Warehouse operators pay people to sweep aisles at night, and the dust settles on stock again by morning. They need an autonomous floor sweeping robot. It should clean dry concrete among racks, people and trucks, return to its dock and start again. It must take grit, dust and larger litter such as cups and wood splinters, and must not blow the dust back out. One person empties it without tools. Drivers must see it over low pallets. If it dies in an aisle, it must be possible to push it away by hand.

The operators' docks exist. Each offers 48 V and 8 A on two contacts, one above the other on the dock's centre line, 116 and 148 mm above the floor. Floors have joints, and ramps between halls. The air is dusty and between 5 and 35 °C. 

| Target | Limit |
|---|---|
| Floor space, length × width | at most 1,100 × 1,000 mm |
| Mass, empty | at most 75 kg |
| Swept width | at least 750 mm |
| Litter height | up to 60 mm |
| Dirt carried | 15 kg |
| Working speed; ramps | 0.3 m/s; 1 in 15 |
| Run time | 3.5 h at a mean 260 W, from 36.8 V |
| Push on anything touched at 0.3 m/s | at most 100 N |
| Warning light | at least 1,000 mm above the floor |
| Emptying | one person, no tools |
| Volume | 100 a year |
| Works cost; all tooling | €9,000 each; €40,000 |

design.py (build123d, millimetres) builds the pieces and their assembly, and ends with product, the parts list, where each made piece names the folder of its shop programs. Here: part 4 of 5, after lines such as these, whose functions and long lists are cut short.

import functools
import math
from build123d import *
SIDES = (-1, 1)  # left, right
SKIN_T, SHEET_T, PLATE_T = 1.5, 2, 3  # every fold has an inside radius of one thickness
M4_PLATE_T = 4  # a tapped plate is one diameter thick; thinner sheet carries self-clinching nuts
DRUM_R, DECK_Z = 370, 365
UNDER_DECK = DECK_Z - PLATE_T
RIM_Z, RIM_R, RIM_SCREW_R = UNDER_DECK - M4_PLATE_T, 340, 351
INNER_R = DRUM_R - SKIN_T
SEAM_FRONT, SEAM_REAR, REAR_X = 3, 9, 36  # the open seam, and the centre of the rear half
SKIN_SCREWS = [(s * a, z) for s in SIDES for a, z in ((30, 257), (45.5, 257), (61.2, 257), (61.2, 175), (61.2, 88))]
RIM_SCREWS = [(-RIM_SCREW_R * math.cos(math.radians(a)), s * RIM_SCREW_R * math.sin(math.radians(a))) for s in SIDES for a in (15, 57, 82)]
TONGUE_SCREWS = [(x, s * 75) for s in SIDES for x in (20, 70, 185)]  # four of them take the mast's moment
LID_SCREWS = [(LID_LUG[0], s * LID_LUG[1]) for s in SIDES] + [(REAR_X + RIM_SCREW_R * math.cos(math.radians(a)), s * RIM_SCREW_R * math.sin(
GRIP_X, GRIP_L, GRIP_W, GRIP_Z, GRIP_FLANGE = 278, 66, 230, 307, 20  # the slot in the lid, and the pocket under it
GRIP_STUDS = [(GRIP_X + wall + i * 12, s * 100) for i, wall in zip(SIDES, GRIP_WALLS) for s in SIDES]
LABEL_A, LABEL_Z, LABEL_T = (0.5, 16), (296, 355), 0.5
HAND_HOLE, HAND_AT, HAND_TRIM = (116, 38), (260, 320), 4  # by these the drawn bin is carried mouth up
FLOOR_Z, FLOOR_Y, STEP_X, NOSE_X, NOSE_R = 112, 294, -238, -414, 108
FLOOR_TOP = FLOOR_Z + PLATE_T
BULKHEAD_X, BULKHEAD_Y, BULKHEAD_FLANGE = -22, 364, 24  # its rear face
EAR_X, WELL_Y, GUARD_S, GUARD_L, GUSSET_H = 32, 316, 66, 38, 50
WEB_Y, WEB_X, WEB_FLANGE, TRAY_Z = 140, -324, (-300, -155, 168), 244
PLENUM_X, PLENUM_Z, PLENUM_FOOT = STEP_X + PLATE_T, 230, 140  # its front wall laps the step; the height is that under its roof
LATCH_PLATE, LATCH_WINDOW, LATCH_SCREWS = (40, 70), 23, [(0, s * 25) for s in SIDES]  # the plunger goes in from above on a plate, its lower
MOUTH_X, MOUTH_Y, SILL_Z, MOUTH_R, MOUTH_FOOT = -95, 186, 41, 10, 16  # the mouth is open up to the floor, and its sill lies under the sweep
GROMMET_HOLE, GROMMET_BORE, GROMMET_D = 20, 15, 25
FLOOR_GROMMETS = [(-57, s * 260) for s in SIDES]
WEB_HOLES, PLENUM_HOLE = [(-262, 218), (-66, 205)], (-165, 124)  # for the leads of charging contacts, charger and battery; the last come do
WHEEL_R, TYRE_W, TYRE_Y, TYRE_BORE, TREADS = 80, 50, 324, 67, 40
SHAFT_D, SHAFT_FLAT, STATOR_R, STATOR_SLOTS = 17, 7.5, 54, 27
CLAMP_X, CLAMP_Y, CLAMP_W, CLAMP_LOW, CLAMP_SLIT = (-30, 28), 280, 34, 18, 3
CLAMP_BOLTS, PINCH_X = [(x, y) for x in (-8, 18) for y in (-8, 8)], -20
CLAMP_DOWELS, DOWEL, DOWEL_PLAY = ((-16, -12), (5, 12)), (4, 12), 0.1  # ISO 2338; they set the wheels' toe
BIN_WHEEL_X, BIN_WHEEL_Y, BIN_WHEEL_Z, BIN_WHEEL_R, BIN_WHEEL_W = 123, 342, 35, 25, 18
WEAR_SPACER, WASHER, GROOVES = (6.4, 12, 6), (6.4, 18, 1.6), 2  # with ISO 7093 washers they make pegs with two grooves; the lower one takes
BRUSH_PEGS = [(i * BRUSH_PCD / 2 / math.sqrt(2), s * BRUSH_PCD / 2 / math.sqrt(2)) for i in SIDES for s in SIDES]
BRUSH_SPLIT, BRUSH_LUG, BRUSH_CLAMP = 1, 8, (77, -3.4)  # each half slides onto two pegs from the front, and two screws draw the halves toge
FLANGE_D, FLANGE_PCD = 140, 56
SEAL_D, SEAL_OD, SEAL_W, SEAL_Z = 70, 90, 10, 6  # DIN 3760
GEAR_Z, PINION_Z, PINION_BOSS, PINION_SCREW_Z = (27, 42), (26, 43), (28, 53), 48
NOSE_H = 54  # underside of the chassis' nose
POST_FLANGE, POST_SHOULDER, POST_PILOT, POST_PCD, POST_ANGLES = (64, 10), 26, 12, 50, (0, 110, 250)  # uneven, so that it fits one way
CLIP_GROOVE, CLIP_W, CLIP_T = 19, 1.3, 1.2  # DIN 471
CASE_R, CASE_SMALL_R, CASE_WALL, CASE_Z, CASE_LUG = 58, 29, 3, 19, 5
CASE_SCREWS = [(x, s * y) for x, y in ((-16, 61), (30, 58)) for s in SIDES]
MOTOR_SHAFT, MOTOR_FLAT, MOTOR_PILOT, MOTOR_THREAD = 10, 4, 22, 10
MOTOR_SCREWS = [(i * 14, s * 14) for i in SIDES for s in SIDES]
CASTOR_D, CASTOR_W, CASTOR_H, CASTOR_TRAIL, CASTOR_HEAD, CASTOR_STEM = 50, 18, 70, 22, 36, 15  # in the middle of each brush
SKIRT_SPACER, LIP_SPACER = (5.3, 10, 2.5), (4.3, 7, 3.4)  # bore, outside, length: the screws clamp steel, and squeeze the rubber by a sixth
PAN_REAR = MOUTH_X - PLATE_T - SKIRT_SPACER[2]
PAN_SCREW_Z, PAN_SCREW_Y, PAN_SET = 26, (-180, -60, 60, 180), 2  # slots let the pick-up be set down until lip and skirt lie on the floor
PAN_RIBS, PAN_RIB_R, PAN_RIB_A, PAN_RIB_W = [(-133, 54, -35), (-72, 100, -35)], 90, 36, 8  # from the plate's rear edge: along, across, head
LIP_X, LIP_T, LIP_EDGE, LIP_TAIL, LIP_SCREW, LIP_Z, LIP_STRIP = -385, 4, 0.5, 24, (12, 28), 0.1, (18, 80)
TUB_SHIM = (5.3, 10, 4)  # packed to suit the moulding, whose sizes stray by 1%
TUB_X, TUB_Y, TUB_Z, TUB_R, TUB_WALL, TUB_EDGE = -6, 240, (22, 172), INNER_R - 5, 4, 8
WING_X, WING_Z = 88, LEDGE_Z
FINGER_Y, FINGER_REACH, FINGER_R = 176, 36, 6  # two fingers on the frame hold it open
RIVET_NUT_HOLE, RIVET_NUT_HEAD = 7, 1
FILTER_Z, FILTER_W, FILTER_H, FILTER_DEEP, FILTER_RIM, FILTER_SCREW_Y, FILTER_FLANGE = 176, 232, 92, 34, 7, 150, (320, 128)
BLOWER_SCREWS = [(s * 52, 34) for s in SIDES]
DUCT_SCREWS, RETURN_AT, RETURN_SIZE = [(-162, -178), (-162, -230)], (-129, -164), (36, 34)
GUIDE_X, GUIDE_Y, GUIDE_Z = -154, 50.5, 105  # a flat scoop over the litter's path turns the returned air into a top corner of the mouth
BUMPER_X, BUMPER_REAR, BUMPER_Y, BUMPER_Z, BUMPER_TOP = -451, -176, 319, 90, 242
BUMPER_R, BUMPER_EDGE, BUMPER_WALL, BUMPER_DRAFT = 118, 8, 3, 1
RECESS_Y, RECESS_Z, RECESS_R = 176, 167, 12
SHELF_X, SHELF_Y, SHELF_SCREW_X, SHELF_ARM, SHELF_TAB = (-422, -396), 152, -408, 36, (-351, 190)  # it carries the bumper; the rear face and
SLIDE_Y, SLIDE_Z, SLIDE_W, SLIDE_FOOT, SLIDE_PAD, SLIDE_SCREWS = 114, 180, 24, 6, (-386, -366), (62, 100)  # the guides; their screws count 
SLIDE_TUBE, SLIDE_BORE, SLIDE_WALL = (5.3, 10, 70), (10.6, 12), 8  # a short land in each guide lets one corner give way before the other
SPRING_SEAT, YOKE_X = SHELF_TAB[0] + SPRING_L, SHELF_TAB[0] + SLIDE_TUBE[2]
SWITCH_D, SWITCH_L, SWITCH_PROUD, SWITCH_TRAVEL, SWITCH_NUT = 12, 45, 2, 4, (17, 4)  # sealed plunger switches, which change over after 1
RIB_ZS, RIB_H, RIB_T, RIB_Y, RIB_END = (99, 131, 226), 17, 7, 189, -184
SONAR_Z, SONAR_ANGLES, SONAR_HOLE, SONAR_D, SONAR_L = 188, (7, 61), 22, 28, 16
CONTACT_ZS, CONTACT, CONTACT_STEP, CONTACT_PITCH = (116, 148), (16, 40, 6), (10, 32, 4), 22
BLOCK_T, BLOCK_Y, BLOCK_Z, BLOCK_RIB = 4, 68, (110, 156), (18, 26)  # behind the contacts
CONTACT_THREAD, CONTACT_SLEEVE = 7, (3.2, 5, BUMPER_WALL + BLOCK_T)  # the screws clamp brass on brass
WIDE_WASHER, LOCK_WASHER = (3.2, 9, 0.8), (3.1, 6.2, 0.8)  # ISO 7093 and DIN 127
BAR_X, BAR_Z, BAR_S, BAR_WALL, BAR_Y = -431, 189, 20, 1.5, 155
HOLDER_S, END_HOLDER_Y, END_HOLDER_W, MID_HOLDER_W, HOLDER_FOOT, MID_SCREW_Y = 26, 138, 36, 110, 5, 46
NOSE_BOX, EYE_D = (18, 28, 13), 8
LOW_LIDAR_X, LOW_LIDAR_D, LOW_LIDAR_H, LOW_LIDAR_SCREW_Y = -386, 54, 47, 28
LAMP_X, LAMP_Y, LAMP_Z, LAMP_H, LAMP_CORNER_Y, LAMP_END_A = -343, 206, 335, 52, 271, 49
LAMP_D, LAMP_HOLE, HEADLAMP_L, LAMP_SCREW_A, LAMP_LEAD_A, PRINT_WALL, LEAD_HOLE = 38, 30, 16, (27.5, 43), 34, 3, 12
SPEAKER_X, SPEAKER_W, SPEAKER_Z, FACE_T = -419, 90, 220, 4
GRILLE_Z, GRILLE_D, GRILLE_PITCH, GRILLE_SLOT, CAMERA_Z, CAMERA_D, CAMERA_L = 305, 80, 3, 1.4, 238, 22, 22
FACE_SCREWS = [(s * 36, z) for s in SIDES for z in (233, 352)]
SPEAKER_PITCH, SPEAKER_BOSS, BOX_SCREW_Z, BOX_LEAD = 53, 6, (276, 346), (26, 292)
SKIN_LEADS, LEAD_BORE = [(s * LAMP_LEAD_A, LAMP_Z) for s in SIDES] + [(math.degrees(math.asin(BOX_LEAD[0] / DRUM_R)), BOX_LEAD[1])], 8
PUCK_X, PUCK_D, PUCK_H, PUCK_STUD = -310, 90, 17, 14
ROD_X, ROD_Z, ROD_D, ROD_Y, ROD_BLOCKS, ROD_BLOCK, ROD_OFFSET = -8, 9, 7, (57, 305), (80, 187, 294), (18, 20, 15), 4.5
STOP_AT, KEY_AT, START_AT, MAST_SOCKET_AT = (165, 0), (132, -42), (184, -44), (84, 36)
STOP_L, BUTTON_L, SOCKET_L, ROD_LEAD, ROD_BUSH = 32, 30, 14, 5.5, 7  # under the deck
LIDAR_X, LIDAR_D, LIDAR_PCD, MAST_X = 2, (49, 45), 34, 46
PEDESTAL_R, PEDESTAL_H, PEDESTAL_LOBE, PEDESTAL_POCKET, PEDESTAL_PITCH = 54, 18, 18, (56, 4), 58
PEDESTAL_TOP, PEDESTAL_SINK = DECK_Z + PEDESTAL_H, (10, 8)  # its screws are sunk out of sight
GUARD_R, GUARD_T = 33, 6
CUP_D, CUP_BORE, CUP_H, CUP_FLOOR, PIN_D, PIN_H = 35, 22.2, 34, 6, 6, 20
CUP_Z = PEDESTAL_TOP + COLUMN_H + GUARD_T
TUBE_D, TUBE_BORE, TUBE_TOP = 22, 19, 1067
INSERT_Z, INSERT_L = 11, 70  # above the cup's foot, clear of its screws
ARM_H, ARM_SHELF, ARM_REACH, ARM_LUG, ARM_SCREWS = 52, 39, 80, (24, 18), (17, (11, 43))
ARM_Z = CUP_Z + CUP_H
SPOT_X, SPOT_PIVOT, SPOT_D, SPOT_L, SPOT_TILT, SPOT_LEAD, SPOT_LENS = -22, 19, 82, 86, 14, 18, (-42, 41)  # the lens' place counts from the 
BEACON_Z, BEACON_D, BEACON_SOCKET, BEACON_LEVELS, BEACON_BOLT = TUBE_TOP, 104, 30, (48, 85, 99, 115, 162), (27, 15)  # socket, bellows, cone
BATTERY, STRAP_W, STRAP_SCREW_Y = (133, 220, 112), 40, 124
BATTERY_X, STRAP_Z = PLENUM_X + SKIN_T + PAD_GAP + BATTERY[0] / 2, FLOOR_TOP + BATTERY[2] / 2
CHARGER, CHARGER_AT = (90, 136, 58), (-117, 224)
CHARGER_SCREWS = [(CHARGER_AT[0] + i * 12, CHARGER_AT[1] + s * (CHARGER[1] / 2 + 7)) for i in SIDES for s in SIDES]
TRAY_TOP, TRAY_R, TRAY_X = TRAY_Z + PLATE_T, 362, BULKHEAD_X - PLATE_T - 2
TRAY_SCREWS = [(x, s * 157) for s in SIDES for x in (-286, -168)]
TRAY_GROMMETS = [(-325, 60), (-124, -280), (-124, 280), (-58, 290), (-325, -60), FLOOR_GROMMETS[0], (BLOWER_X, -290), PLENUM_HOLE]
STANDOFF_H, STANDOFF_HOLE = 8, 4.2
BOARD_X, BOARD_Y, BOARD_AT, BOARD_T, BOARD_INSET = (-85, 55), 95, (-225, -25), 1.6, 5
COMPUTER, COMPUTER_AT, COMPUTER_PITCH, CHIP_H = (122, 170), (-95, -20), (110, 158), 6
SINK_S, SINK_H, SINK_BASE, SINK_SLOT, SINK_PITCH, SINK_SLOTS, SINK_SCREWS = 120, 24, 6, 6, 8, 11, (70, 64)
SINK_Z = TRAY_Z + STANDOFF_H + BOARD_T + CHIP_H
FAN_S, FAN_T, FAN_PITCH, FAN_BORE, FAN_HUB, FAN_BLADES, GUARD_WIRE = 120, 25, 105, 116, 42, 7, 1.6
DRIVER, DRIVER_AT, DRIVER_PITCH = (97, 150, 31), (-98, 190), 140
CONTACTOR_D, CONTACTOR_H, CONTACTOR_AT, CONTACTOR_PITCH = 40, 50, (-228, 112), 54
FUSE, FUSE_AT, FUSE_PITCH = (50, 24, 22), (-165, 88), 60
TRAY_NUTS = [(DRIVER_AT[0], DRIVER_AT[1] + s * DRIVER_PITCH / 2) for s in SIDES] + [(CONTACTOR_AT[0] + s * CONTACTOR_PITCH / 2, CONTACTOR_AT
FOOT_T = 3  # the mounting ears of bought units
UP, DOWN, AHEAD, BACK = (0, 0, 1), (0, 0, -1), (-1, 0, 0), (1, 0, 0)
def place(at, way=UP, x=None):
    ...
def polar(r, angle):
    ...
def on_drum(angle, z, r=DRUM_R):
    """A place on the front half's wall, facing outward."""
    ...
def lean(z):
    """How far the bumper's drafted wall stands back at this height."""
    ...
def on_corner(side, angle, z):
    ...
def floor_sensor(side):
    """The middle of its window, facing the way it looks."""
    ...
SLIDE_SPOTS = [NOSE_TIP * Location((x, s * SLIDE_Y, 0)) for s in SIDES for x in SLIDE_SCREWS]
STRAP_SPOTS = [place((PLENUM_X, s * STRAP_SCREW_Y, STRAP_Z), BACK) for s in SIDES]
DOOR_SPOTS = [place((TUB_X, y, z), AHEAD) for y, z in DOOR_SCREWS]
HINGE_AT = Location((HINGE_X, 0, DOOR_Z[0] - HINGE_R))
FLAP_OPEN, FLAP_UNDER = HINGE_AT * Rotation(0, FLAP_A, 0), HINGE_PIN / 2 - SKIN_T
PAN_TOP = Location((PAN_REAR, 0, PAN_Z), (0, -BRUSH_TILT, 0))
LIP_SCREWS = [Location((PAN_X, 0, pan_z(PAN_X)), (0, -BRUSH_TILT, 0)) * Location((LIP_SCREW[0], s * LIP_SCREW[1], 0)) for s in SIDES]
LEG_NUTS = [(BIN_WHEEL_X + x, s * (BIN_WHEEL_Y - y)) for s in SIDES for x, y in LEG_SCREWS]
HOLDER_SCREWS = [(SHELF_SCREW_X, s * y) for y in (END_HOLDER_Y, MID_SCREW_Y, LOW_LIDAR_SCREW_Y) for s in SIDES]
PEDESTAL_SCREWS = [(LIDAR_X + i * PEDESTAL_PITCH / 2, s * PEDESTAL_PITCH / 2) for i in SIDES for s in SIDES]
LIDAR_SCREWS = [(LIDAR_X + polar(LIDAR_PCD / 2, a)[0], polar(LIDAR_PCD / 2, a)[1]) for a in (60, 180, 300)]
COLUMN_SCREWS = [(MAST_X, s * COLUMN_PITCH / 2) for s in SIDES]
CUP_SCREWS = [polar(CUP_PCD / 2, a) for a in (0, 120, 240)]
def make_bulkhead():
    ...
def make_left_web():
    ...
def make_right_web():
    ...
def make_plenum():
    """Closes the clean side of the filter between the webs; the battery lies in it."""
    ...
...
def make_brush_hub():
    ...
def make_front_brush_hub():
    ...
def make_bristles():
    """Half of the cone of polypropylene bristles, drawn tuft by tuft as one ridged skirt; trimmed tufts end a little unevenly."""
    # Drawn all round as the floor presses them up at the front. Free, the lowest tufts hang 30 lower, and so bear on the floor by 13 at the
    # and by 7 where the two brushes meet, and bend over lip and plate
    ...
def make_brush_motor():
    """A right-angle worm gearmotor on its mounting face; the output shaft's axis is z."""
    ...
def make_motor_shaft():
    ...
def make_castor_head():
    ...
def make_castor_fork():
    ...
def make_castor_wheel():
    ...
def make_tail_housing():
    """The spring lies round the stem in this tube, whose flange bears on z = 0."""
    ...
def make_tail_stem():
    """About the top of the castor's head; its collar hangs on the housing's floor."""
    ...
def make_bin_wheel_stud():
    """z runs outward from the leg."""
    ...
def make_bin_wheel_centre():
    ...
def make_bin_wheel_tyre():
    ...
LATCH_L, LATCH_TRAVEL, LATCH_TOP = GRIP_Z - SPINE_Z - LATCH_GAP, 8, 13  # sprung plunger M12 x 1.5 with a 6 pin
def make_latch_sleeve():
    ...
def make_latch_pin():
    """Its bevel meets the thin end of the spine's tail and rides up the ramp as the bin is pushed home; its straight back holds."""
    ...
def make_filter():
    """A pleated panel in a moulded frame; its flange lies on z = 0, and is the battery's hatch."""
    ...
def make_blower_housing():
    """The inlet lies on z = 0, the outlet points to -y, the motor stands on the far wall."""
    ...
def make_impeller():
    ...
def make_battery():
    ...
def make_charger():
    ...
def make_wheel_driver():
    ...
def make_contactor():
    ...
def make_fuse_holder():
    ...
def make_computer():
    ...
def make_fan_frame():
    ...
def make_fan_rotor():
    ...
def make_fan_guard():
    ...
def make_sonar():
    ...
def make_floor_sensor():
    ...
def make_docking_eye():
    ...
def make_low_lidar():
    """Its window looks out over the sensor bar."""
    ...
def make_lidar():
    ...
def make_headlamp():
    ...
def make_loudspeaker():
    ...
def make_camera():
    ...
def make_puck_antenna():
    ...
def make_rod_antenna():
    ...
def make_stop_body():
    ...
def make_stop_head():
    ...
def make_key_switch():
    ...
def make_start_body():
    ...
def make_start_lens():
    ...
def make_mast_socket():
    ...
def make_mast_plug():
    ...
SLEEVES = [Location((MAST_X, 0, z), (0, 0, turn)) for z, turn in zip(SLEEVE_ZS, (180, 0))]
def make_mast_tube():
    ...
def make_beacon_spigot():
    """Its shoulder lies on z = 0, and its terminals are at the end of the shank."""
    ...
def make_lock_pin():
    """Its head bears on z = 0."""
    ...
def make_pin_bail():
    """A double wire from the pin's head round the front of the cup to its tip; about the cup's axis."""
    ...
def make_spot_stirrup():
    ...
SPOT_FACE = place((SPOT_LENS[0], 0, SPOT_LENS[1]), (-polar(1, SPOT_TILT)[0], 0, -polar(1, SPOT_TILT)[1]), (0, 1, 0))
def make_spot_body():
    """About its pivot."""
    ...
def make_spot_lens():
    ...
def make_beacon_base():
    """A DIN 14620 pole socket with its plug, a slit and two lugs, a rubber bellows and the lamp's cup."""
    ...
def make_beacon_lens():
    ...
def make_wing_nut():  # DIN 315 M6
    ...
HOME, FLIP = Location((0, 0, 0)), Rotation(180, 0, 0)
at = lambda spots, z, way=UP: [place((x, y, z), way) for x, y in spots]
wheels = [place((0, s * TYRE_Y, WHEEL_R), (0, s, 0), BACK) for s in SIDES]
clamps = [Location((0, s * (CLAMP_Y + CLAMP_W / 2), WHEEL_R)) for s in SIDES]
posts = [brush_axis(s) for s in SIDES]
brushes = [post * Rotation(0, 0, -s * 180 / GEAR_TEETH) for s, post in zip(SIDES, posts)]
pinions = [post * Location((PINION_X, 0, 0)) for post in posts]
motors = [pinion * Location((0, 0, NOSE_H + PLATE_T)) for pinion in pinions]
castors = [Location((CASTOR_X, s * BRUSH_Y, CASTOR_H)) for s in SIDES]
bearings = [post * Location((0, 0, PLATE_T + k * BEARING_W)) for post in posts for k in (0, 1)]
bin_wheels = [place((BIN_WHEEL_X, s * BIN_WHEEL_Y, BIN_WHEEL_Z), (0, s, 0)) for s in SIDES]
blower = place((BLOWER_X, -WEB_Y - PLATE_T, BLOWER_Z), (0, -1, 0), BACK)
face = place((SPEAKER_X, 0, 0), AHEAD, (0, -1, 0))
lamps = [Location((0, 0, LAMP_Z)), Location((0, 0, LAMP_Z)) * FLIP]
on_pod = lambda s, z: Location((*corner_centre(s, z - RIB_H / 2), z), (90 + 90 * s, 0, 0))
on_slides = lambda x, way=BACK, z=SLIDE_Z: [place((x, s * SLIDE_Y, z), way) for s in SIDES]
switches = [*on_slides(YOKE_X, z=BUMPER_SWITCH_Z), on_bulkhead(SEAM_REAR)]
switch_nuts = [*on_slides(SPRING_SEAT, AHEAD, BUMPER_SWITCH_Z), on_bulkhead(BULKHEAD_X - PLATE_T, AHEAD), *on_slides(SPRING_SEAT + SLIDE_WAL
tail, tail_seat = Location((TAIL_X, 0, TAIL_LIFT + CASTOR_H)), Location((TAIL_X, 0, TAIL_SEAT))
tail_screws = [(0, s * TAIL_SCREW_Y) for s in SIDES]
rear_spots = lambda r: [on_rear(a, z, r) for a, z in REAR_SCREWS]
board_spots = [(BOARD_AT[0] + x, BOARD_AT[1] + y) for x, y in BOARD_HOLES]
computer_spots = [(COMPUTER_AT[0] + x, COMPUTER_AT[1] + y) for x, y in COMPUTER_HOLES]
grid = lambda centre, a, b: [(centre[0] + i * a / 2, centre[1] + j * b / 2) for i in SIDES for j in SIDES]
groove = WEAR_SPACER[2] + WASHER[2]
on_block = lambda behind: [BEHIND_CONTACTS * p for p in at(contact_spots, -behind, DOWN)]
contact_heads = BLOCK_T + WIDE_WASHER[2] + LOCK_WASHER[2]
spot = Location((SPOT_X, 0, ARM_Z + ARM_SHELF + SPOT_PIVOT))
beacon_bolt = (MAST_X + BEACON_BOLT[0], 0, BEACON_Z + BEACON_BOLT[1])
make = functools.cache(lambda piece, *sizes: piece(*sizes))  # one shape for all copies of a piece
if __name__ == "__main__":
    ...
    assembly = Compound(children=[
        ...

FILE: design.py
        HOME * make_bulkhead(),  # Bulkhead-1
        HOME * make_left_web(),  # Left web-1
        HOME * make_right_web(),  # Right web-1
        HOME * make_plenum(),  # Plenum-1
        *[place((BULKHEAD_X - PLATE_T, s * (WELL_Y - SHEET_T), FLOOR_TOP), (0, s, 0), x) * make(make_wheel_guard) for s, x in zip(SIDES, (UP, AHEAD))],  # Wheel guard
        *[Location((BULKHEAD_X, s * (WELL_Y - PLATE_T / 2), FLOOR_TOP)) * make(make_gusset) for s in SIDES],  # Gusset
        HOME * make_mouth_frame(),  # Mouth frame-1
        HOME * make_left_rail(),  # Left rail-1
        HOME * make_right_rail(),  # Right rail-1
        HOME * make_left_ledge(),  # Left ledge-1
        HOME * make_right_ledge(),  # Right ledge-1
        Location((0, GUIDE_Y + 1 - MOUTH_Y, 0)) * make_air_guide(),  # Air guide-1
        *[Location((0, s * FINGER_Y, 0)) * make(make_flap_finger) for s in SIDES],  # Flap finger
        HOME * make_hoop(),  # Hoop-1
        HOME * make_spine(),  # Spine-1
        Location((0, 0, UNDER_DECK)) * make_mast_seat(),  # Mast seat-1
        *[p * make_clinch_nut(5) for p in at(PEDESTAL_SCREWS, UNDER_DECK - M4_PLATE_T, DOWN)],  # Seat nut
        *[p * FLIP * make_clinch_nut(5) for p in SLIDE_SPOTS],  # Guide nut
        *[p * q * make_clinch_nut(4) for p in posts for q in at(CASE_SCREWS, NOSE_H + PLATE_T)],  # Case nut
        *[p * make_clinch_nut(4) for p in at(DUCT_SCREWS + CHARGER_SCREWS, FLOOR_Z, DOWN)],  # Floor nut
        *[p * FLIP * make_clinch_nut(5) for p in STRAP_SPOTS],  # Strap nut
        *[blower * p * make_clinch_nut(4) for p in at(BLOWER_SCREWS, -PLATE_T, DOWN)],  # Blower nut
        *[p * make_clinch_nut(5) for p in at(TRAY_SCREWS, TRAY_Z - PLATE_T, DOWN)],  # Web nut
        *[place((BULKHEAD_X - PLATE_T, s * FILTER_SCREW_Y, FILTER_Z), AHEAD) * make_clinch_nut(5) for s in SIDES],  # Filter nut
        *[p * make_clinch_nut(4) for p in at(TONGUE_SCREWS, UNDER_DECK - PLATE_T, DOWN)],  # Spine nut
        *[on_drum(a, z, INNER_R - PLATE_T) * FLIP * make_clinch_nut(5) for a, z in SKIN_SCREWS],  # Hoop nut
        *[p * make(make_grommet, GROMMET_HOLE, GROMMET_BORE, GROMMET_D, PLATE_T) for p in at(FLOOR_GROMMETS, FLOOR_Z) + [place((x, WEB_Y, z), (0, 1, 0)) for x, z in WEB_HOLES] + at(TRAY_GROMMETS, TRAY_Z) + at([(LIDAR_X, 0)], UNDER_DECK)],  # Grommet
        Location((*PLENUM_HOLE, PLENUM_Z)) * make_grommet(GROMMET_HOLE, GROMMET_BORE, GROMMET_D, SKIN_T),  # Plenum grommet-1

        *[p * make(make_wheel_clamp) for p in clamps],  # Wheel clamp
        *[p * Location((x, y, FLOOR_TOP - WHEEL_R - DOWEL[1])) * make(make_dowel) for p in clamps for x, y in CLAMP_DOWELS],  # Clamp dowel
        *[p * Location((x, y, FLOOR_TOP - WHEEL_R)) * make_cap_screw(6, 16) for p in clamps for x, y in CLAMP_BOLTS],  # Clamp bolt
        *[p * place((PINCH_X, 0, -CLAMP_LOW), DOWN) * make_cap_screw(8, 35) for p in clamps],  # Pinch screw
        *[p * place((SHAFT_FLAT + 20, 0, 0), BACK) * make(make_set_screw, 6, 20) for p in clamps],  # Shaft set screw
        *[p * make(make_hub_stator) for p in wheels],  # Hub motor stator
        *[p * make(make_hub_rotor) for p in wheels],  # Hub motor rotor
        *[p * Location((0, 0, z)) * make(make_hub_bearing) for p in wheels for z in HUB_BEARINGS],  # Hub motor bearing
        *[p * make(make_wheel_brake) for p in wheels],  # Wheel brake
        *[p * make(make_brake_disc) for p in wheels],  # Brake disc
        *[p * make(make_brake_release) for p in wheels],  # Brake release
        *[p * make(make_tyre) for p in wheels],  # Tyre

        *[p * make(make_brush_post) for p in posts],  # Brush post
        *[p * Location((*polar(POST_PCD / 2, a), NOSE_H + PLATE_T)) * make_cap_screw(6, 12) for p in posts for a in POST_ANGLES],  # Post screw
        *[p * make(make_bearing_inner) for p in bearings],  # Bearing inner ring
        *[p * make(make_bearing_outer) for p in bearings],  # Bearing outer ring
        *[p * Location((0, 0, PLATE_T - CLIP_T)) * make(make_circlip) for p in posts],  # Circlip
        *[p * make(make_gear_hub) for p in brushes],  # Gear hub
        *[p * make(make_brush_motor) for p in motors],  # Brush motor
        *[p * make(make_motor_shaft) for p in motors],  # Brush motor shaft
        *[p * q * make_cap_screw(5, 10) for p in motors for q in at(MOTOR_SCREWS, -PLATE_T, DOWN)],  # Motor screw
        *[p * make(make_pinion) for p in pinions],  # Pinion
        *[p * place((0, MOTOR_FLAT + 10, PINION_SCREW_Z), (0, 1, 0)) * make(make_set_screw, 5, 10) for p in pinions],  # Pinion set screw
        *[p * make(make_gear_case) for p in posts],  # Gear case
        *[p * Location((0, 0, SEAL_Z)) * make(make_shaft_seal) for p in posts],  # Shaft seal
        *[p * q * make_cap_screw(4, 12) for p in posts for q in at(CASE_SCREWS, NOSE_H - CASE_LUG, DOWN)],  # Case screw
        *[p * make(make_brush_flange) for p in brushes],  # Brush flange
        *[p * place((*polar(FLANGE_PCD / 2, 45 + 90 * k), 0), DOWN) * make_cap_screw(5, 12) for p in brushes for k in range(4)],  # Flange screw
        *[p * make(make_brush_hub) for p in brushes],  # Brush hub
        *[p * make(make_bristles) for p in brushes],  # Bristles
        *[p * make(make_front_brush_hub) for p in brushes],  # Front brush hub
        *[p * Rotation(0, 0, 180) * make(make_bristles) for p in brushes],  # Front bristles
        *[p * place((-BRUSH_LUG, s * BRUSH_CLAMP[0], BRUSH_CLAMP[1]), AHEAD) * make_cap_screw(4, 20) for p in brushes for s in SIDES],  # Brush clamp screw
        *[p * q * make_clinch_nut(6) for p in brushes for q in at(BRUSH_PEGS, PLATE_T)],  # Flange nut
        *[p * q * make_ring(*WEAR_SPACER) for p in brushes for k in range(GROOVES) for q in at(BRUSH_PEGS, -k * groove, DOWN)],  # Wear spacer
        *[p * q * make_ring(*WASHER) for p in brushes for k in range(GROOVES) for q in at(BRUSH_PEGS, -k * groove - WEAR_SPACER[2], DOWN)],  # Brush washer
        *[p * q * make_cap_screw(6, 25) for p in brushes for q in at(BRUSH_PEGS, -GROOVES * groove, DOWN)],  # Brush screw
        *[p * make(make_castor_head) for p in castors],  # Castor head
        *[p * make(make_castor_fork) for p in castors],  # Castor fork
        *[p * place((CASTOR_TRAIL, 0, CASTOR_D / 2 - CASTOR_H), (0, 1, 0)) * make(make_castor_wheel) for p in castors],  # Castor wheel

        HOME * make_sweeping_plate(),  # Sweeping plate-1
        *[PAN_TOP * Location((x, s * y, PLATE_T / 2), (90 - 90 * s, 0, a)) * make(make_plate_rib) for s in SIDES for x, y, a in PAN_RIBS],  # Plate rib
        *[place((PAN_REAR - SHEET_T, y, PAN_SCREW_Z), AHEAD) * make_clinch_nut(5) for y in PAN_SCREW_Y],  # Plate nut
        *[place((MOUTH_X, y, PAN_SCREW_Z), BACK) * make_button_screw(5, 12) for y in PAN_SCREW_Y],  # Plate screw
        *[place((PAN_REAR, y, PAN_SCREW_Z), BACK) * make_ring(*SKIRT_SPACER) for y in PAN_SCREW_Y],  # Skirt spacer
        HOME * make_lip(),  # Lip-1
        *[p * place((0, 0, -2 * SHEET_T - LIP_SPACER[2]), DOWN) * make_button_screw(4, 10) for p in LIP_SCREWS],  # Lip screw
        *[p * place((0, 0, -SHEET_T), DOWN) * make_ring(*LIP_SPACER) for p in LIP_SCREWS],  # Lip spacer
        LIP_SCREWS[0] * Location((0, LIP_SCREW[1], -SHEET_T - LIP_SPACER[2])) * make_lip_strip(),  # Lip strip-1
        *[p * make_clinch_nut(4) for p in LIP_SCREWS],  # Lip nut
        Location((PAN_REAR, 0, 0)) * make_skirt(),  # Skirt-1
        place((MOUTH_X, 0, FLOOR_Z), BACK, (0, 1, 0)) * make_mouth_gasket(),  # Mouth gasket-1
        place((BULKHEAD_X, 0, FILTER_Z), BACK, (0, 1, 0)) * make_filter(),  # Filter-1
        place((BULKHEAD_X + FILTER_RIM, 0, FILTER_Z), BACK, (0, 1, 0)) * make_filter_gasket(),  # Filter gasket-1
        *[place((BULKHEAD_X + FILTER_RIM, s * FILTER_SCREW_Y, FILTER_Z), BACK) * make_button_screw(5, 14) for s in SIDES],  # Filter screw
        Location((0, 0, FLOOR_TOP)) * make_return_duct(),  # Return duct-1
        *[p * make_cap_screw(4, 10) for p in at(DUCT_SCREWS + CHARGER_SCREWS, FLOOR_TOP + FOOT_T)],  # Floor screw
        blower * make_blower_housing(),  # Blower housing-1
        blower * make_impeller(),  # Impeller-1
        *[blower * Location((x, y, FOOT_T)) * make_cap_screw(4, 10) for x, y in BLOWER_SCREWS],  # Blower screw

        Location((BATTERY_X, 0, FLOOR_TOP)) * make_battery(),  # Battery-1
        *[p * make(make_battery_pad) for p in [place((BATTERY_X + s * BATTERY[0] / 2, 0, STRAP_Z), (s, 0, 0), UP) for s in SIDES] + [Location((BATTERY_X, 0, FLOOR_TOP + BATTERY[2]))]],  # Battery pad
        place((PLENUM_X + SKIN_T, 0, STRAP_Z), BACK, UP) * make_battery_strap(),  # Battery strap-1
        *[p * Location((0, 0, SKIN_T + SHEET_T)) * make_cap_screw(5, 8) for p in STRAP_SPOTS],  # Strap screw
        Location((*CHARGER_AT, FLOOR_TOP)) * make_charger(),  # Charger-1
        Location((0, 0, TRAY_Z)) * make_tray(),  # Tray-1
        Location((0, 0, TRAY_TOP)) * make_tray_seal(),  # Tray seal-1
        *[p * make_button_screw(5, 10) for p in at(TRAY_SCREWS, TRAY_TOP)],  # Tray screw
        *[p * make(make_standoff) for p in at(board_spots + computer_spots, TRAY_Z)],  # Standoff
        *[p * make_cap_screw(3, 6) for p in at(board_spots + computer_spots, TRAY_Z + STANDOFF_H + BOARD_T)],  # Board screw

        *[p * make_clinch_nut(4) for p in at(TRAY_NUTS, TRAY_Z, DOWN)],  # Tray nut
        *[p * make_cap_screw(4, 10) for p in at(TRAY_NUTS, TRAY_TOP + FOOT_T)],  # Unit screw
        Location((*BOARD_AT, TRAY_Z + STANDOFF_H)) * make_power_board(),  # Power board-1
        Location((*COMPUTER_AT, TRAY_Z + STANDOFF_H)) * make_computer(),  # Computer-1
        Location((*COMPUTER_AT, SINK_Z)) * make_heat_sink(),  # Heat sink-1
        *[p * make_cap_screw(3, 12) for p in at(grid(COMPUTER_AT, *SINK_SCREWS), SINK_Z + SINK_BASE)],  # Sink screw
        Location((*COMPUTER_AT, SINK_Z + SINK_H)) * make_fan_frame(),  # Cooling fan frame-1
        Location((*COMPUTER_AT, SINK_Z + SINK_H + 3.5)) * make_fan_rotor(),  # Cooling fan rotor-1
        Location((*COMPUTER_AT, SINK_Z + SINK_H + FAN_T)) * make_fan_guard(),  # Fan guard-1
        *[p * make_cap_screw(4, 35) for p in at(grid(COMPUTER_AT, FAN_PITCH, FAN_PITCH), SINK_Z + SINK_H + FAN_T + GUARD_WIRE)],  # Fan screw
        Location((*DRIVER_AT, TRAY_TOP)) * make_wheel_driver(),  # Wheel driver-1
        Location((*CONTACTOR_AT, TRAY_TOP)) * make_contactor(),  # Contactor-1
        Location((*FUSE_AT, TRAY_TOP)) * make_fuse_holder(),  # Main fuse-1

        *[Location((0, s * SLIDE_Y, 0)) * make(make_bumper_guide) for s in SIDES],  # Bumper guide
        *[p * Location((0, 0, PLATE_T + SLIDE_FOOT)) * make_button_screw(5, 12) for p in SLIDE_SPOTS],  # Guide screw
        *[p * make(make_switch_body) for p in switches],  # Switch body
        *[p * make(make_switch_plunger) for p in switches],  # Switch plunger
        *[p * make_nut(SWITCH_D, *SWITCH_NUT) for p in switch_nuts],  # Switch nut
        HOME * make_bumper_shelf(),  # Bumper shelf-1
        *[p * make_ring(*SLIDE_TUBE) for p in on_slides(SHELF_TAB[0])],  # Bumper tube
        *[p * make_bumper_spring() for p in on_slides(SHELF_TAB[0])],  # Bumper spring
        Location((YOKE_X, 0, 0)) * make_bumper_yoke(),  # Bumper yoke-1
        *[p * make_clinch_nut(5) for p in on_slides(YOKE_X + PLATE_T)],  # Yoke nut
        *[p * make_cap_screw(5, 80) for p in on_slides(SHELF_TAB[0] - M4_PLATE_T, AHEAD)],  # Yoke screw
        HOME * make_bumper(),  # Bumper-1
        *[on_pod(s, z) * make(make_bumper_rib) for s in SIDES for z in RIB_ZS],  # Bumper rib
        *[on_corner(s, a, SONAR_Z) * make(make_sonar) for s in SIDES for a in SONAR_ANGLES],  # Ultrasonic sensor
        *[Location((BUMPER_X + lean(z), 0, z), (0, BUMPER_DRAFT, 0)) * make(make_contact) for z in CONTACT_ZS],  # Charging contact
        HOME * make_contact_block(),  # Contact block-1
        *[floor_sensor(s) * make(make_floor_sensor) for s in SIDES],  # Floor sensor
        *[p * make_ring(*CONTACT_SLEEVE) for p in on_block(-BUMPER_WALL)],  # Contact sleeve
        *[p * make_ring(*WIDE_WASHER) for p in on_block(BLOCK_T)],  # Contact washer
        *[p * make_ring(*LOCK_WASHER) for p in on_block(BLOCK_T + WIDE_WASHER[2])],  # Contact lock washer
        *[p * make_cap_screw(3, 14) for p in on_block(contact_heads)],  # Contact screw
        Location((BAR_X, 0, BAR_Z)) * make_sensor_bar(),  # Sensor bar-1
        *[Location((BAR_X, s * END_HOLDER_Y, BAR_Z)) * make(make_end_holder) for s in SIDES],  # End holder
        Location((BAR_X, 0, BAR_Z)) * make_middle_holder(),  # Middle holder-1
        place((BAR_X - HOLDER_S / 2 - NOSE_BOX[0], 0, BAR_Z), AHEAD) * make_docking_eye(),  # Docking eye-1
        Location((LOW_LIDAR_X, 0, RECESS_Z)) * make_low_lidar(),  # Obstacle scanner-1
        *[p * make_cap_screw(4, 12) for p in at(HOLDER_SCREWS, RECESS_Z + HOLDER_FOOT)],  # Holder screw

        HOME * make_front_skin(),  # Front skin-1
        Location((0, 0, RIM_Z)) * make_front_rim(),  # Front rim-1
        *[on_drum(a, z) * make_button_screw(5, 8) for a, z in SKIN_SCREWS],  # Skin screw
        *[on_drum(a, z, INNER_R) * make(make_grommet, LEAD_HOLE, LEAD_BORE, LEAD_HOLE + 4, SKIN_T) for a, z in SKIN_LEADS],  # Skin grommet
        *[p * make(make_lamp_housing) for p in lamps],  # Lamp housing
        *[place((LAMP_X + 1, s * LAMP_Y, LAMP_Z), AHEAD) * make(make_headlamp) for s in SIDES],  # Headlamp
        *[on_drum(s * a, LAMP_Z, INNER_R) * FLIP * make_tapping_screw(4.2, 13) for s in SIDES for a in LAMP_SCREW_A],  # Lamp screw
        HOME * make_speaker_box(),  # Speaker box-1
        *[on_drum(0, z, INNER_R) * FLIP * make_tapping_screw(4.2, 13) for z in BOX_SCREW_Z],  # Box screw
        face * make_speaker_face(),  # Speaker face-1
        *[face * p * make_tapping_screw(2.9, 9.5) for p in at(FACE_SCREWS, -2)],  # Face screw
        face * Location((0, GRILLE_Z, -FACE_T - SPEAKER_BOSS)) * make_loudspeaker(),  # Loudspeaker-1
        *[face * p * make_tapping_screw(2.9, 9.5) for p in at(grid((0, GRILLE_Z), SPEAKER_PITCH, SPEAKER_PITCH), -FACE_T - SPEAKER_BOSS - PLATE_T, DOWN)],  # Loudspeaker screw
        face * Location((0, CAMERA_Z, 0)) * make_camera(),  # Camera-1

        Location((0, 0, UNDER_DECK)) * make_deck(),  # Deck-1
        *[p * make_button_screw(4, 10) for p in at(RIM_SCREWS + TONGUE_SCREWS, DECK_Z)],  # Deck screw
        Location((PUCK_X, 0, DECK_Z)) * make_puck_antenna(),  # Puck antenna-1
        place((PUCK_X, 0, UNDER_DECK), DOWN) * make_nut(12, 18, 6),  # Antenna nut-1
        *[Location((ROD_X, y, DECK_Z)) * make(make_rod_block) for y in ROD_BLOCKS],  # Rod block
        *[place((ROD_X - ROD_OFFSET, y, UNDER_DECK), DOWN) * make_tapping_screw(2.9, 13) for y in ROD_BLOCKS],  # Rod block screw
        place((ROD_X + ROD_OFFSET / 2, ROD_Y[0], DECK_Z + ROD_Z), (0, 1, 0)) * make_rod_antenna(),  # Rod antenna-1
        Location((*STOP_AT, DECK_Z)) * make_stop_body(),  # Stop button body-1
        Location((*STOP_AT, DECK_Z)) * make_stop_head(),  # Stop button head-1
        Location((*KEY_AT, DECK_Z)) * make_key_switch(),  # Key switch-1
        Location((*START_AT, DECK_Z)) * make_start_body(),  # Start button body-1
        Location((*START_AT, DECK_Z)) * make_start_lens(),  # Start button lens-1
        Location((*MAST_SOCKET_AT, DECK_Z)) * make_mast_socket(),  # Mast socket-1
        *[p * make_nut(16, 19, 3) for p in at((STOP_AT, MAST_SOCKET_AT), UNDER_DECK, DOWN)],  # Small panel nut
        *[p * make_nut(19, 22, 3) for p in at((KEY_AT, START_AT), UNDER_DECK, DOWN)],  # Panel nut
        Location((LIDAR_X, 0, DECK_Z)) * make_pedestal(),  # Pedestal-1
        *[p * make_cap_screw(5, 20) for p in at(PEDESTAL_SCREWS, PEDESTAL_TOP - PEDESTAL_SINK[1])],  # Pedestal screw
        Location((LIDAR_X, 0, PEDESTAL_TOP - PEDESTAL_POCKET[1])) * make_lidar(),  # Lidar-1
        *[p * make_cap_screw(3, 25) for p in at(LIDAR_SCREWS, UNDER_DECK, DOWN)],  # Lidar screw
        Location((MAST_X, 0, PEDESTAL_TOP)) * make_mast_column(),  # Mast column-1
        *[p * make_cap_screw(6, 35) for p in at(COLUMN_SCREWS, UNDER_DECK, DOWN)],  # Column screw
        Location((MAST_X, 0, CUP_Z - GUARD_T)) * make_lidar_guard(),  # Lidar guard-1
        Location((MAST_X, 0, CUP_Z)) * make_mast_cup(),  # Mast cup-1
        *[Location((MAST_X + x, y, CUP_Z + CUP_FLOOR)) * make_cap_screw(4, 25) for x, y in CUP_SCREWS],  # Cup screw

        Location((MAST_X, 0, CUP_Z + CUP_FLOOR)) * make_mast_tube(),  # Mast tube-1
        Location((MAST_X, 0, CUP_Z + INSERT_Z)) * make_mast_insert(),  # Mast insert-1
        place((MAST_X, -CUP_D / 2, CUP_Z + PIN_H), (0, -1, 0)) * make_lock_pin(),  # Lock pin-1
        Location((MAST_X, 0, CUP_Z + PIN_H)) * make_pin_bail(),  # Lock pin bail-1
        Location((*MAST_SOCKET_AT, DECK_Z)) * make_mast_plug(),  # Mast plug-1
        Location((MAST_X, 0, ARM_Z)) * make_spot_bracket(),  # Spot bracket-1
        *[place((MAST_X + ARM_SCREWS[0], -ARM_LUG[1] / 2, ARM_Z + z), (0, -1, 0)) * make_button_screw(4, 25) for z in ARM_SCREWS[1]],  # Bracket screw
        *[place((MAST_X + ARM_SCREWS[0], ARM_LUG[1] / 2, ARM_Z + z), (0, 1, 0)) * make_lock_nut(4) for z in ARM_SCREWS[1]],  # Bracket nut
        Location((SPOT_X, 0, ARM_Z + ARM_SHELF)) * make_spot_stirrup(),  # Spot stirrup-1
        spot * make_spot_body(),  # Spot body-1
        spot * SPOT_FACE * make_spot_lens(),  # Spot lens-1
        place((SPOT_X, 0, ARM_Z + ARM_SHELF - 5), DOWN) * make_lock_nut(6),  # Spot nut-1
        *[p * make(make_lead_sleeve) for p in SLEEVES],  # Lead sleeve
        Location((MAST_X, 0, TUBE_TOP)) * make_beacon_spigot(),  # Beacon spigot-1
        Location((MAST_X, 0, BEACON_Z)) * make_beacon_base(),  # Beacon base-1
        Location((MAST_X, 0, BEACON_Z)) * make_beacon_lens(),  # Beacon lens-1
        Location(beacon_bolt) * place((0, 6, 0), (0, 1, 0)) * make_button_screw(6, 25),  # Beacon bolt-1
        Location(beacon_bolt) * place((0, -6, 0), (0, -1, 0), (1, 0, -0.7)) * make_wing_nut(),  # Wing nut-1

        HOME * make_bin_tub(),  # Bin tub-1
        HOME * make_bin_door(),  # Bin door-1
        *[p * Location((0, 0, SHEET_T)) * make(make_thumb_screw) for p in DOOR_SPOTS],  # Door screw
        HINGE_AT * make_fixed_leaf(),  # Door leaf-1
        FLAP_OPEN * make_moving_leaf(),  # Flap leaf-1
        FLAP_OPEN * make_bin_flap(),  # Bin flap-1
        *[p * make(make_rivet_nut) for p in rear_spots(TUB_R) + at(LEG_NUTS, WING_Z, DOWN) + DOOR_SPOTS],  # Tub rivet nut
        *[p * make_ring(*TUB_SHIM) for p in rear_spots(TUB_R + RIVET_NUT_HEAD)],  # Tub shim
        HOME * make_rear_skin(),  # Rear skin-1
        Location((0, 0, UNDER_DECK - PLATE_T)) * make_rear_rim(),  # Rear rim-1
        *[p * make_clinch_nut(4) for p in at(LID_SCREWS, UNDER_DECK - PLATE_T, DOWN)],  # Rim nut
        Location((SEAM_REAR, 0, 0)) * make_rear_panel(),  # Rear panel-1
        *[place((SEAM_REAR, s * HAND_AT[0], HAND_AT[1]), BACK, (0, 1, 0)) * make(make_hand_trim) for s in SIDES],  # Hand trim
        *[p * make_button_screw(5, 20) for p in rear_spots(DRUM_R)],  # Rear skin screw
        Location((REAR_X, 0, 0), (0, 0, LABEL_A[0] - 90)) * make_rating_plate(),  # Rating plate-1
        Location((0, 0, UNDER_DECK)) * make_lid(),  # Lid-1
        *[p * make_button_screw(4, 10) for p in at(LID_SCREWS, DECK_Z)],  # Lid screw
        Location((GRIP_X, 0, GRIP_Z)) * make_grip_pocket(),  # Grip pocket-1
        Location((GRIP_X, 0, GRIP_Z)) * make_latch_keeper(),  # Latch keeper-1
        *[p * make(make_stud) for p in at(GRIP_STUDS, DECK_Z, DOWN)],  # Grip stud
        *[p * make_lock_nut(4) for p in at(GRIP_STUDS, UNDER_DECK - SHEET_T, DOWN)],  # Grip nut
        Location((GRIP_X, 0, GRIP_Z)) * make_latch_sleeve(),  # Latch sleeve-1
        Location((GRIP_X, 0, GRIP_Z)) * make_latch_pin(),  # Latch pin-1
        *[p * make_nut(12, 18, 6) for p in (place((GRIP_X, 0, GRIP_Z), DOWN), Location((GRIP_X, 0, GRIP_Z + SHEET_T)))],  # Latch nut
        Location((GRIP_X, 0, GRIP_Z)) * make_latch_plate(),  # Latch plate-1
        *[Location((GRIP_X, 0, GRIP_Z)) * p * make_clinch_nut(4) for p in at(LATCH_SCREWS, -SHEET_T, DOWN)],  # Pocket nut
        *[Location((GRIP_X, 0, GRIP_Z)) * p * make_button_screw(4, 8) for p in at(LATCH_SCREWS, SHEET_T)],  # Latch screw
        *[Location((BIN_WHEEL_X, s * BIN_WHEEL_Y, BIN_WHEEL_Z), (0, 0, 90 + 90 * s)) * make(make_wheel_leg) for s in SIDES],  # Wheel leg
        *[p * make_button_screw(5, 16) for p in at(LEG_NUTS, WING_Z - RIVET_NUT_HEAD - PLATE_T, DOWN)],  # Leg screw
        *[p * make(make_bin_wheel_stud) for p in bin_wheels],  # Bin wheel stud
        *[p * make(make_bin_wheel_centre) for p in bin_wheels],  # Bin wheel centre
        *[p * make(make_bin_wheel_tyre) for p in bin_wheels],  # Bin wheel tyre
        *[p * place((0, 0, -PLATE_T), DOWN) * make_lock_nut(8) for p in bin_wheels],  # Bin wheel nut
        tail_seat * make_tail_bracket(),  # Tail bracket-1
        *[tail_seat * p * make_clinch_nut(5) for p in at(tail_screws, PLATE_T)],  # Tail nut
        *[tail_seat * p * make_button_screw(5, 10) for p in at(tail_screws, -PLATE_T, DOWN)],  # Tail screw
        tail_seat * make_tail_housing(),  # Tail castor housing-1
        tail * make_tail_stem(),  # Tail castor stem-1
        tail * make_castor_fork(),  # Tail castor fork-1
        tail * place((CASTOR_TRAIL, 0, CASTOR_D / 2 - CASTOR_H), (0, 1, 0)) * make_castor_wheel(),  # Tail castor wheel-1
    ])

    def made(material, finish, *names):
        return {name: {"folder": name.lower().replace(" ", "_"), "material": material, "finish": finish} for name in names}

    def standard(size, *names, finish="zinc steel"):
        return {name: {"bought": size, "finish": finish} for name in names}

    def unit(name, material, finish, grams, **more):
        return {"bought": name, "material": material, "finish": finish, "grams": grams, **more}

    def thread(male, d, pitch, z0, z1, spots=((0, 0),)):
        return [{"male": male, "d": d, "pitch": pitch, "from": [x, y, z0], "to": [x, y, z1]} for x, y in spots]

    def some(name, first, last=None):
        return [f"{name}-{k}" for k in (range(first, last + 1) if last else range(1, first + 1))]

    def sided(k, **counts):
        """The copies on the left (k = 0) or right (k = 1) of pieces that each side has so many of."""
        return [copy for name, n in counts.items() for copy in some(name.replace("_", " "), k * n + 1, k * n + n)]

    def put(copies, way=UP, travel=60):
        return {"put": [copies] if isinstance(copies, str) else copies, "from": list(way), "travel": travel}

    def along(copies, *moves):
        return {"put": [copies] if isinstance(copies, str) else copies, "path": [list(move) for move in moves]}

    def each(copies, places, travel=30):
        """One step a copy, each along its own axis."""
        return [put(copy, Plane(p).z_dir, travel) for copy, p in zip(copies, places)]

    def group(name, steps, way, travel, *first):
        """Built aside; it leaves its place by the first moves, if any, and then along the way."""
        return [{"group": name, "steps": steps}, along("@" + name, *first, [travel * v for v in way]) if first else put("@" + name, way, travel)]

    ORANGE, BLACK, GREY, STEEL = "#ee6410 paint", "black paint", "#30343a plastic", "mild steel S235"
    HUB_MOTOR = "brushless hub motor 36 V 150 W with spring-applied brake 8 N m (coil 36 V 10 W), quarter-turn hand release, 1024-line encoder and solid tyre 160 x 50, IP54"
    TAIL_CASTOR = "spring-loaded swivel castor 50 x 18 on a two-hole flange, travel 30, 90 N preload, 1 N/mm, 40 kg"
    BRUSH_MOTOR = "worm gear motor 36 V 60 W, 12 to 1, 250 rpm, 1.7 N m, shaft 10"
    BLOWER = "brushless blower motor 36 V 110 W with impeller, scroll and its own controller"
    FAN, CASTOR = "cooling fan 120 mm with brushless motor 12 V 3 W", "swivel castor 50 x 18 on an M8 x 15 stem, 40 kg"
    BRUSH, FRONT_BRUSH = [f"half of a split disc brush 450, polypropylene bristles, with {lugs}" for lugs in ("two M4 inserts", "two plain lugs")]
    BIN_WHEEL, HINGE = "stud wheel 50 x 18 with ball bearing, M8, 30 kg", "piano hinge 32 x 1, 300 long, aluminium, undrilled"
    SWITCH = "sealed plunger switch M12 x 1, changeover, 3 N, travel 4, IP67"
    LATCH, RIVET_NUT = "spring-loaded latch plunger M12 x 1.5, bevelled pin 6 that can't turn, travel 8", "steel rivet nut M5 with flat head, for a wall of 3 to 5.5, as set"
    SPOT, BEACON = "blue spot LED lamp 12 V 6 W with stirrup", "amber LED strobe beacon 12 V 8 W with DIN 14620 pole socket"
    STOP, START = "low emergency stop button 16 mm, 2 NC, twist release", "lit push button 19 mm, green, 12 V"
    PIN = "shaft lock pin 6 x 43 with double wire bail"
    AXIS = list(Plane(posts[0]).z_dir)
    FROM_BELOW = [-v for v in AXIS]
    NAMED = list(enumerate(zip(("left", "right"), SIDES)))

    pieces = {
        **made(STEEL, BLACK, "Chassis", "Bulkhead", "Left web", "Right web", "Wheel guard", "Gusset", "Mouth frame", "Left rail", "Right rail", "Hoop", "Spine", "Mast seat", "Flap finger"),
        **made(STEEL, BLACK, "Nose rib", "Left ledge", "Right ledge", "Sweeping plate", "Plate rib", "Battery strap", "Grip pocket", "Latch plate", "Latch keeper", "Wheel leg"),
        **made("steel DC01", BLACK, "Plenum", "Air guide"),
        **made(STEEL, "zinc steel", "Brush flange", "Lip strip", "Bumper shelf", "Bumper yoke"),
        **made("stainless steel 304", "stainless steel", "Bumper spring"),
        **made("steel DC01", ORANGE, "Front skin"),
        **made(STEEL, ORANGE, "Front rim"),
        **made("aluminium 5052-H32", ORANGE, "Deck", "Lid", "Rear skin", "Rear panel", "Rear rim", "Tail bracket"),
        **made("aluminium 5052-H32", "aluminium", "Tray", "Bin door", "Bin flap"),
        **made("aluminium 5052-H32", "black anodised", "Rating plate", "Lidar guard"),
        **made("aluminium 6061-T6", "aluminium", "Wheel clamp", "Heat sink", "Mast insert"),
        **made("aluminium 6061-T6", ORANGE, "Pedestal"),
        **made("aluminium 6061-T6", "black anodised", "Mast column", "Mast cup"),
        **made("aluminium 6063-T6", "black anodised", "Sensor bar"),
        **made("steel C45", "blackened steel", "Brush post", "Gear hub", "Pinion"),
        **made("brass C360", "nickel", "Charging contact"),
        **made("ABS", "black plastic", "Bumper"),
        **made("HDPE", "black plastic", "Bin tub"),
        **made("PA12", GREY, "Lamp housing", "Speaker box", "Speaker face", "End holder", "Middle holder", "Spot bracket", "Lead sleeve"),
        **made("PA12", "black plastic", "Gear case", "Return duct", "Contact block", "Rod block", "Bumper guide"),
        **made("rubber NR", "black rubber", "Lip", "Skirt"),
        **made("rubber EPDM", "black plastic", "Bumper rib"),
        **made("foam", "dark grey foam", "Mouth gasket", "Filter gasket", "Battery pad", "Tray seal"),
        **made("FR4", "green", "Power board"),
        # Screws and castor stems without a lock nut or lock washer go in with medium thread locker; those of the mast's cup are of class 12.9
        **standard("ISO4762 M3x6", "Board screw"), **standard("ISO4762 M3x12", "Sink screw"), **standard("ISO4762 M3x14", "Contact screw"), **standard("ISO4762 M3x25", "Lidar screw"),
        **standard("ISO4762 M4x10", "Floor screw", "Blower screw", "Unit screw"), **standard("ISO4762 M4x12", "Case screw"), **standard("ISO4762 M4x12", "Holder screw", finish="blackened steel"),
        **standard("ISO4762 M4x20", "Brush clamp screw", finish="blackened steel"), **standard("ISO4762 M4x25", "Cup screw", finish="blackened steel"), **standard("ISO4762 M4x35", "Fan screw"),
        **standard("ISO4762 M5x8", "Strap screw"), **standard("ISO4762 M5x10", "Motor screw"), **standard("ISO4762 M5x12", "Flange screw"), **standard("ISO4762 M5x20", "Pedestal screw"), **standard("ISO4762 M5x80", "Yoke screw"),
        **standard("ISO4762 M6x12", "Post screw"), **standard("ISO4762 M6x16", "Clamp bolt"), **standard("ISO4762 M6x25", "Brush screw"), **standard("ISO4762 M6x35", "Column screw"), **standard("ISO4762 M8x35", "Pinch screw"),
        **standard("ISO4026 M6x20", "Shaft set screw"), **standard("ISO4026 M5x10", "Pinion set screw"), **standard("ISO2338 4x12", "Clamp dowel", finish="steel"),
        **standard("ISO7380 M4x8", "Latch screw", finish="stainless steel"), **standard("ISO7380 M4x10", "Deck screw", "Lid screw", finish="stainless steel"),
        **standard("ISO7380 M4x10", "Lip screw"), **standard("ISO7380 M4x25", "Bracket screw", finish="stainless steel"),
        **standard("ISO7380 M5x8", "Skin screw", finish="stainless steel"), **standard("ISO7380 M5x10", "Tray screw", "Tail screw"), **standard("ISO7380 M5x12", "Plate screw", "Guide screw"), **standard("ISO7380 M5x14", "Filter screw"),
        **standard("ISO7380 M5x20", "Rear skin screw", finish="stainless steel"), **standard("ISO7380 M5x16", "Leg screw"), **standard("ISO7380 M6x25", "Beacon bolt"),
        **standard("TAPPING 4.2x13", "Lamp screw", "Box screw"), **standard("TAPPING 2.9x9.5", "Face screw", "Loudspeaker screw", finish="blackened steel"), **standard("TAPPING 2.9x13", "Rod block screw"),
        **standard("ISO10511 M4", "Bracket nut", "Grip nut"), **standard("ISO7040 M6", "Spot nut"), **standard("ISO7040 M8", "Bin wheel nut"), **standard("DIN315 M6", "Wing nut"),
        **standard("ISO4035 M12x1.5", "Antenna nut", "Latch nut"), **standard("STANDOFF M3x8", "Standoff"),
        **standard("CLINCH M4", "Tray nut", "Case nut", "Floor nut", "Blower nut", "Spine nut", "Lip nut", "Pocket nut", "Rim nut"), **standard("CLINCH M6", "Flange nut"),
        **standard("CLINCH M5", "Plate nut", "Tail nut", "Strap nut", "Web nut", "Filter nut", "Hoop nut", "Seat nut", "Guide nut", "Yoke nut"),
        **standard("STUD M4x12", "Grip stud", finish=ORANGE), **standard("BEARING 6004", "Bearing inner ring", "Bearing outer ring", finish="steel"),
        "Skirt spacer": unit("steel spacer for M5, 5.3 x 10 x 2.5", "zinc steel", "zinc steel", 1.1),
        "Lip spacer": unit("steel spacer for M4, 4.3 x 7 x 3.4", "zinc steel", "zinc steel", 0.6),
        "Wear spacer": unit("aluminium spacer for M6, 6.4 x 12 x 6", "aluminium", "aluminium", 1.3),
        "Brush washer": unit("large washer ISO7093 M6, 18 x 1.6", "zinc steel", "zinc steel", 2.8),
        "Bumper tube": unit("stainless steel spacer for M5, 5.3 x 10 x 70", "stainless steel 304", "stainless steel", 32),
        "Door screw": unit("knurled thumb screw M5 x 16, low, head 20 x 4", "stainless steel 304", "stainless steel", 11.6, threads=thread(True, 5, 0.8, 0, -16)),
        "Door leaf": unit(HINGE, "aluminium", "aluminium", 19),
        "Flap leaf": unit(HINGE, "aluminium", "aluminium", 16),
        "Tub shim": unit("pack of steel shims for M5, 5.3 x 10, 4 thick", "zinc steel", "zinc steel", 1.8),
        "Contact sleeve": unit("brass spacer for M3, 3.2 x 5 x 7", "brass", "nickel", 0.7),
        "Contact washer": unit("large washer ISO7093 M3, 9 x 0.8, brass", "brass", "nickel", 0.4),  # a lead's ring terminal lies on it, and is left out
        "Contact lock washer": unit("spring lock washer M3, DIN 127 B, 3.1 x 6.2 x 0.8", "spring steel", "zinc steel", 0.1),
        "Hand trim": unit("rubber edge trim for a 1.5 mm panel, 275 long", "rubber", "black rubber", 11, flexible=True),
        "Small panel nut": unit("panel nut M16 x 1", "brass", "nickel", 2, threads=thread(False, 16, 1, 0, 3)),
        "Panel nut": unit("panel nut M19 x 1", "brass", "nickel", 3, threads=thread(False, 19, 1, 0, 3)),
        "Switch nut": unit("panel nut M12 x 1", "brass", "nickel", 4, threads=thread(False, SWITCH_D, 1, 0, SWITCH_NUT[1])),
        "Tub rivet nut": unit(RIVET_NUT, "zinc steel", "zinc steel", 2.2, threads=thread(False, 5, 0.8, -4.5, -11)),
        "Grommet": unit("rubber grommet for a 20 mm hole, 20 x 15, 3 mm panel", "rubber", "black rubber", 2.2, flexible=True),
        "Plenum grommet": unit("rubber grommet for a 20 mm hole, 20 x 15, 1.5 mm panel", "rubber", "black rubber", 1.9, flexible=True),
        "Skin grommet": unit("rubber grommet for a 12 mm hole, 12 x 8, 1.5 mm panel", "rubber", "black rubber", 0.6, flexible=True),
        "Circlip": unit("shaft circlip DIN 471 20 x 1.2, groove 19 x 1.3", "spring steel", "blackened steel", 1.3, flexible=True),

        "Shaft seal": unit("rotary shaft seal 70 x 90 x 10, type A, nbr", "rubber", "black rubber", 55),
        "Hub motor stator": unit(HUB_MOTOR, "steel", "steel", 1350),
        "Hub motor rotor": unit(HUB_MOTOR, "aluminium", BLACK, 1220),
        "Brake release": unit(HUB_MOTOR, "aluminium", BLACK, 9),
        "Hub motor bearing": unit(HUB_MOTOR, "steel", "steel", 40),
        "Wheel brake": unit(HUB_MOTOR, "steel", "blackened steel", 520),
        "Brake disc": unit(HUB_MOTOR, "phenolic laminate", "dark grey plastic", 30),
        "Tyre": unit(HUB_MOTOR, "rubber", "black rubber", 350),
        "Brush motor": unit(BRUSH_MOTOR, "aluminium", "dark grey paint", 1100, threads=thread(False, 5, 0.8, 0, MOTOR_THREAD, MOTOR_SCREWS)),
        "Brush motor shaft": unit(BRUSH_MOTOR, "steel", "steel", 90),
        "Brush hub": unit(BRUSH, "PP", "black plastic", 150, threads=[{"male": False, "d": 4, "pitch": 0.7, "from": [BRUSH_SPLIT / 2, s * BRUSH_CLAMP[0], BRUSH_CLAMP[1]], "to": [2 * BRUSH_LUG, s * BRUSH_CLAMP[0], BRUSH_CLAMP[1]]} for s in SIDES]),
        "Bristles": unit(BRUSH, "PP", "#26272a plastic", 300),
        "Front brush hub": unit(FRONT_BRUSH, "PP", "black plastic", 150),
        "Front bristles": unit(FRONT_BRUSH, "PP", "#26272a plastic", 300),
        "Castor head": unit(CASTOR, "zinc steel", "zinc steel", 34, threads=thread(True, 8, 1.25, 0, CASTOR_STEM)),
        "Castor fork": unit(CASTOR, "zinc steel", "zinc steel", 57),
        "Castor wheel": unit(CASTOR, "rubber", "grey rubber", 32),
        "Tail castor housing": unit(TAIL_CASTOR, "zinc steel", "zinc steel", 150),
        "Tail castor stem": unit(TAIL_CASTOR, "zinc steel", "zinc steel", 140),
        "Tail castor fork": unit(TAIL_CASTOR, "zinc steel", "zinc steel", 57),
        "Tail castor wheel": unit(TAIL_CASTOR, "rubber", "grey rubber", 32),
        "Bin wheel stud": unit(BIN_WHEEL, "zinc steel", "zinc steel", 14, threads=thread(True, 8, 1.25, 0, -13)),
        "Bin wheel centre": unit(BIN_WHEEL, "PP", "light grey plastic", 25),
        "Bin wheel tyre": unit(BIN_WHEEL, "rubber", "grey rubber", 12),
        "Latch sleeve": unit(LATCH, "zinc steel", "zinc steel", 16, threads=thread(True, 12, 1.5, LATCH_TOP - 4, -LATCH_L)),
        "Latch pin": unit(LATCH, "steel", "black plastic", 16),
        "Filter": unit("pleated polyester panel filter 232 x 92 x 34 in a flanged frame with a sealing lip", "ABS", "white plastic", 280),
        "Blower housing": unit(BLOWER, "PA6-GF30", "black plastic", 560),
        "Impeller": unit(BLOWER, "PA6-GF30", "black plastic", 120),
        "Battery": unit("lithium-ion battery 36.8 V 32 Ah with protection board and thermistor", "ABS", "black plastic", 6270),
        "Charger": unit("on-board charger 48 V in, 42 V 8 A out, fused, metal case, with dock detection", "aluminium", "aluminium", 950),
        "Computer": unit("single-board computer 12 V 25 W with Wi-Fi, inertial sensor and amplifier", "FR4", "green plastic", 260, threads=thread(False, 3, 0.5, 0, BOARD_T + CHIP_H, grid((0, 0), *SINK_SCREWS))),
        "Cooling fan frame": unit(FAN, "PBT-GF30", "black plastic", 110),
        "Cooling fan rotor": unit(FAN, "PBT-GF30", "black plastic", 50),
        "Fan guard": unit("wire finger guard for a 120 mm fan", "zinc steel", "chrome", 35),
        "Wheel driver": unit("two-channel servo driver 24-48 V, 15 A a channel, with inputs for enable and forward limit", "aluminium", "black anodised", 430),
        "Contactor": unit("DC contactor 48 V 50 A, coil 12 V", "PBT-GF30", "black plastic", 190),
        "Main fuse": unit("fuse holder with 40 A 58 V main fuse", "PA6", "red plastic", 40),
        "Ultrasonic sensor": unit("flush ultrasonic sensor 22 mm, 5 V", "ABS", "black plastic", 14),
        "Floor sensor": unit("multi-zone time-of-flight sensor 12 mm, 45 degree field, 5 V", "ABS", "black plastic", 5),
        "Switch body": unit(SWITCH, "brass", "nickel", 25, threads=thread(True, SWITCH_D, 1, -SWITCH_PROUD, -SWITCH_PROUD - SWITCH_L)),
        "Switch plunger": unit(SWITCH, "stainless steel 304", "stainless steel", 1.5),
        "Docking eye": unit("infrared docking receiver 8 mm, 5 V", "PC", "black plastic", 2),
        "Obstacle scanner": unit("low obstacle laser scanner 5 V 1.5 W", "PC", "black plastic", 90),
        "Lidar": unit("360 degree lidar 12 V 3 W, sealed", "PC", "black plastic", 130, threads=thread(False, 3, 0.5, 0, 10, [(x - LIDAR_X, y) for x, y in LIDAR_SCREWS])),
        "Headlamp": unit("round LED lamp 30 mm, white, 12 V 3 W", "aluminium", "white plastic", 25),
        "Loudspeaker": unit("loudspeaker 66 mm, 8 ohm, 5 W", "steel", BLACK, 130),
        "Camera": unit("barrel camera 22 mm, USB 5 V", "aluminium", "black plastic", 20),
        "Puck antenna": unit("puck antenna 90 mm for Wi-Fi and mobile, M12 stud", "ASA", GREY, 130, threads=thread(True, 12, 1.5, 0, -PUCK_STUD)),
        "Rod antenna": unit("glass-fibre rod antenna 7 x 248", "PA6-GF30", "black plastic", 20),
        "Stop button body": unit(STOP, "PA6", "nickel", 12, threads=thread(True, 16, 1, 0, -12)),
        "Stop button head": unit(STOP, "PA6", "#8c1414 plastic", 6),
        "Key switch": unit("key switch 19 mm, on and off, 48 V 5 A", "zinc", "chrome", 35, threads=thread(True, 19, 1, 0, -14)),
        "Start button body": unit(START, "stainless steel 304", "stainless steel", 22, threads=thread(True, 19, 1, 0, -14)),
        "Start button lens": unit(START, "PC", "#38d08a plastic", 2),
        "Mast socket": unit("round panel socket 16 mm, 4 pins, keyed, 5 A", "zinc", "nickel", 10, threads=thread(True, 16, 1, -SOCKET_L, 9)),
        "Mast plug": unit("round cable plug 16 mm, 4 pins, keyed, 5 A", "zinc", "black plastic", 16, threads=thread(False, 16, 1, 3, 9)),
        "Mast tube": unit("carbon-fibre tube 22 x 19, cut to length and drilled", "carbon fibre", "black plastic", 100),
        "Lock pin": unit(PIN, "zinc steel", "zinc steel", 12),
        "Lock pin bail": unit(PIN, "spring steel", "zinc steel", 5),
        "Spot stirrup": unit(SPOT, "stainless steel 304", "stainless steel", 45, threads=thread(True, 6, 1, 0, -24)),
        "Spot body": unit(SPOT, "aluminium", "#1c1e22 paint", 320),
        "Spot lens": unit(SPOT, "PC", "#1450e6 plastic", 30),
        "Beacon spigot": unit("beacon spigot DIN 14620 form A, 24 mm, with ISO 4165 socket 12 V and a shank for a 19 mm bore", "aluminium", "black anodised", 55),
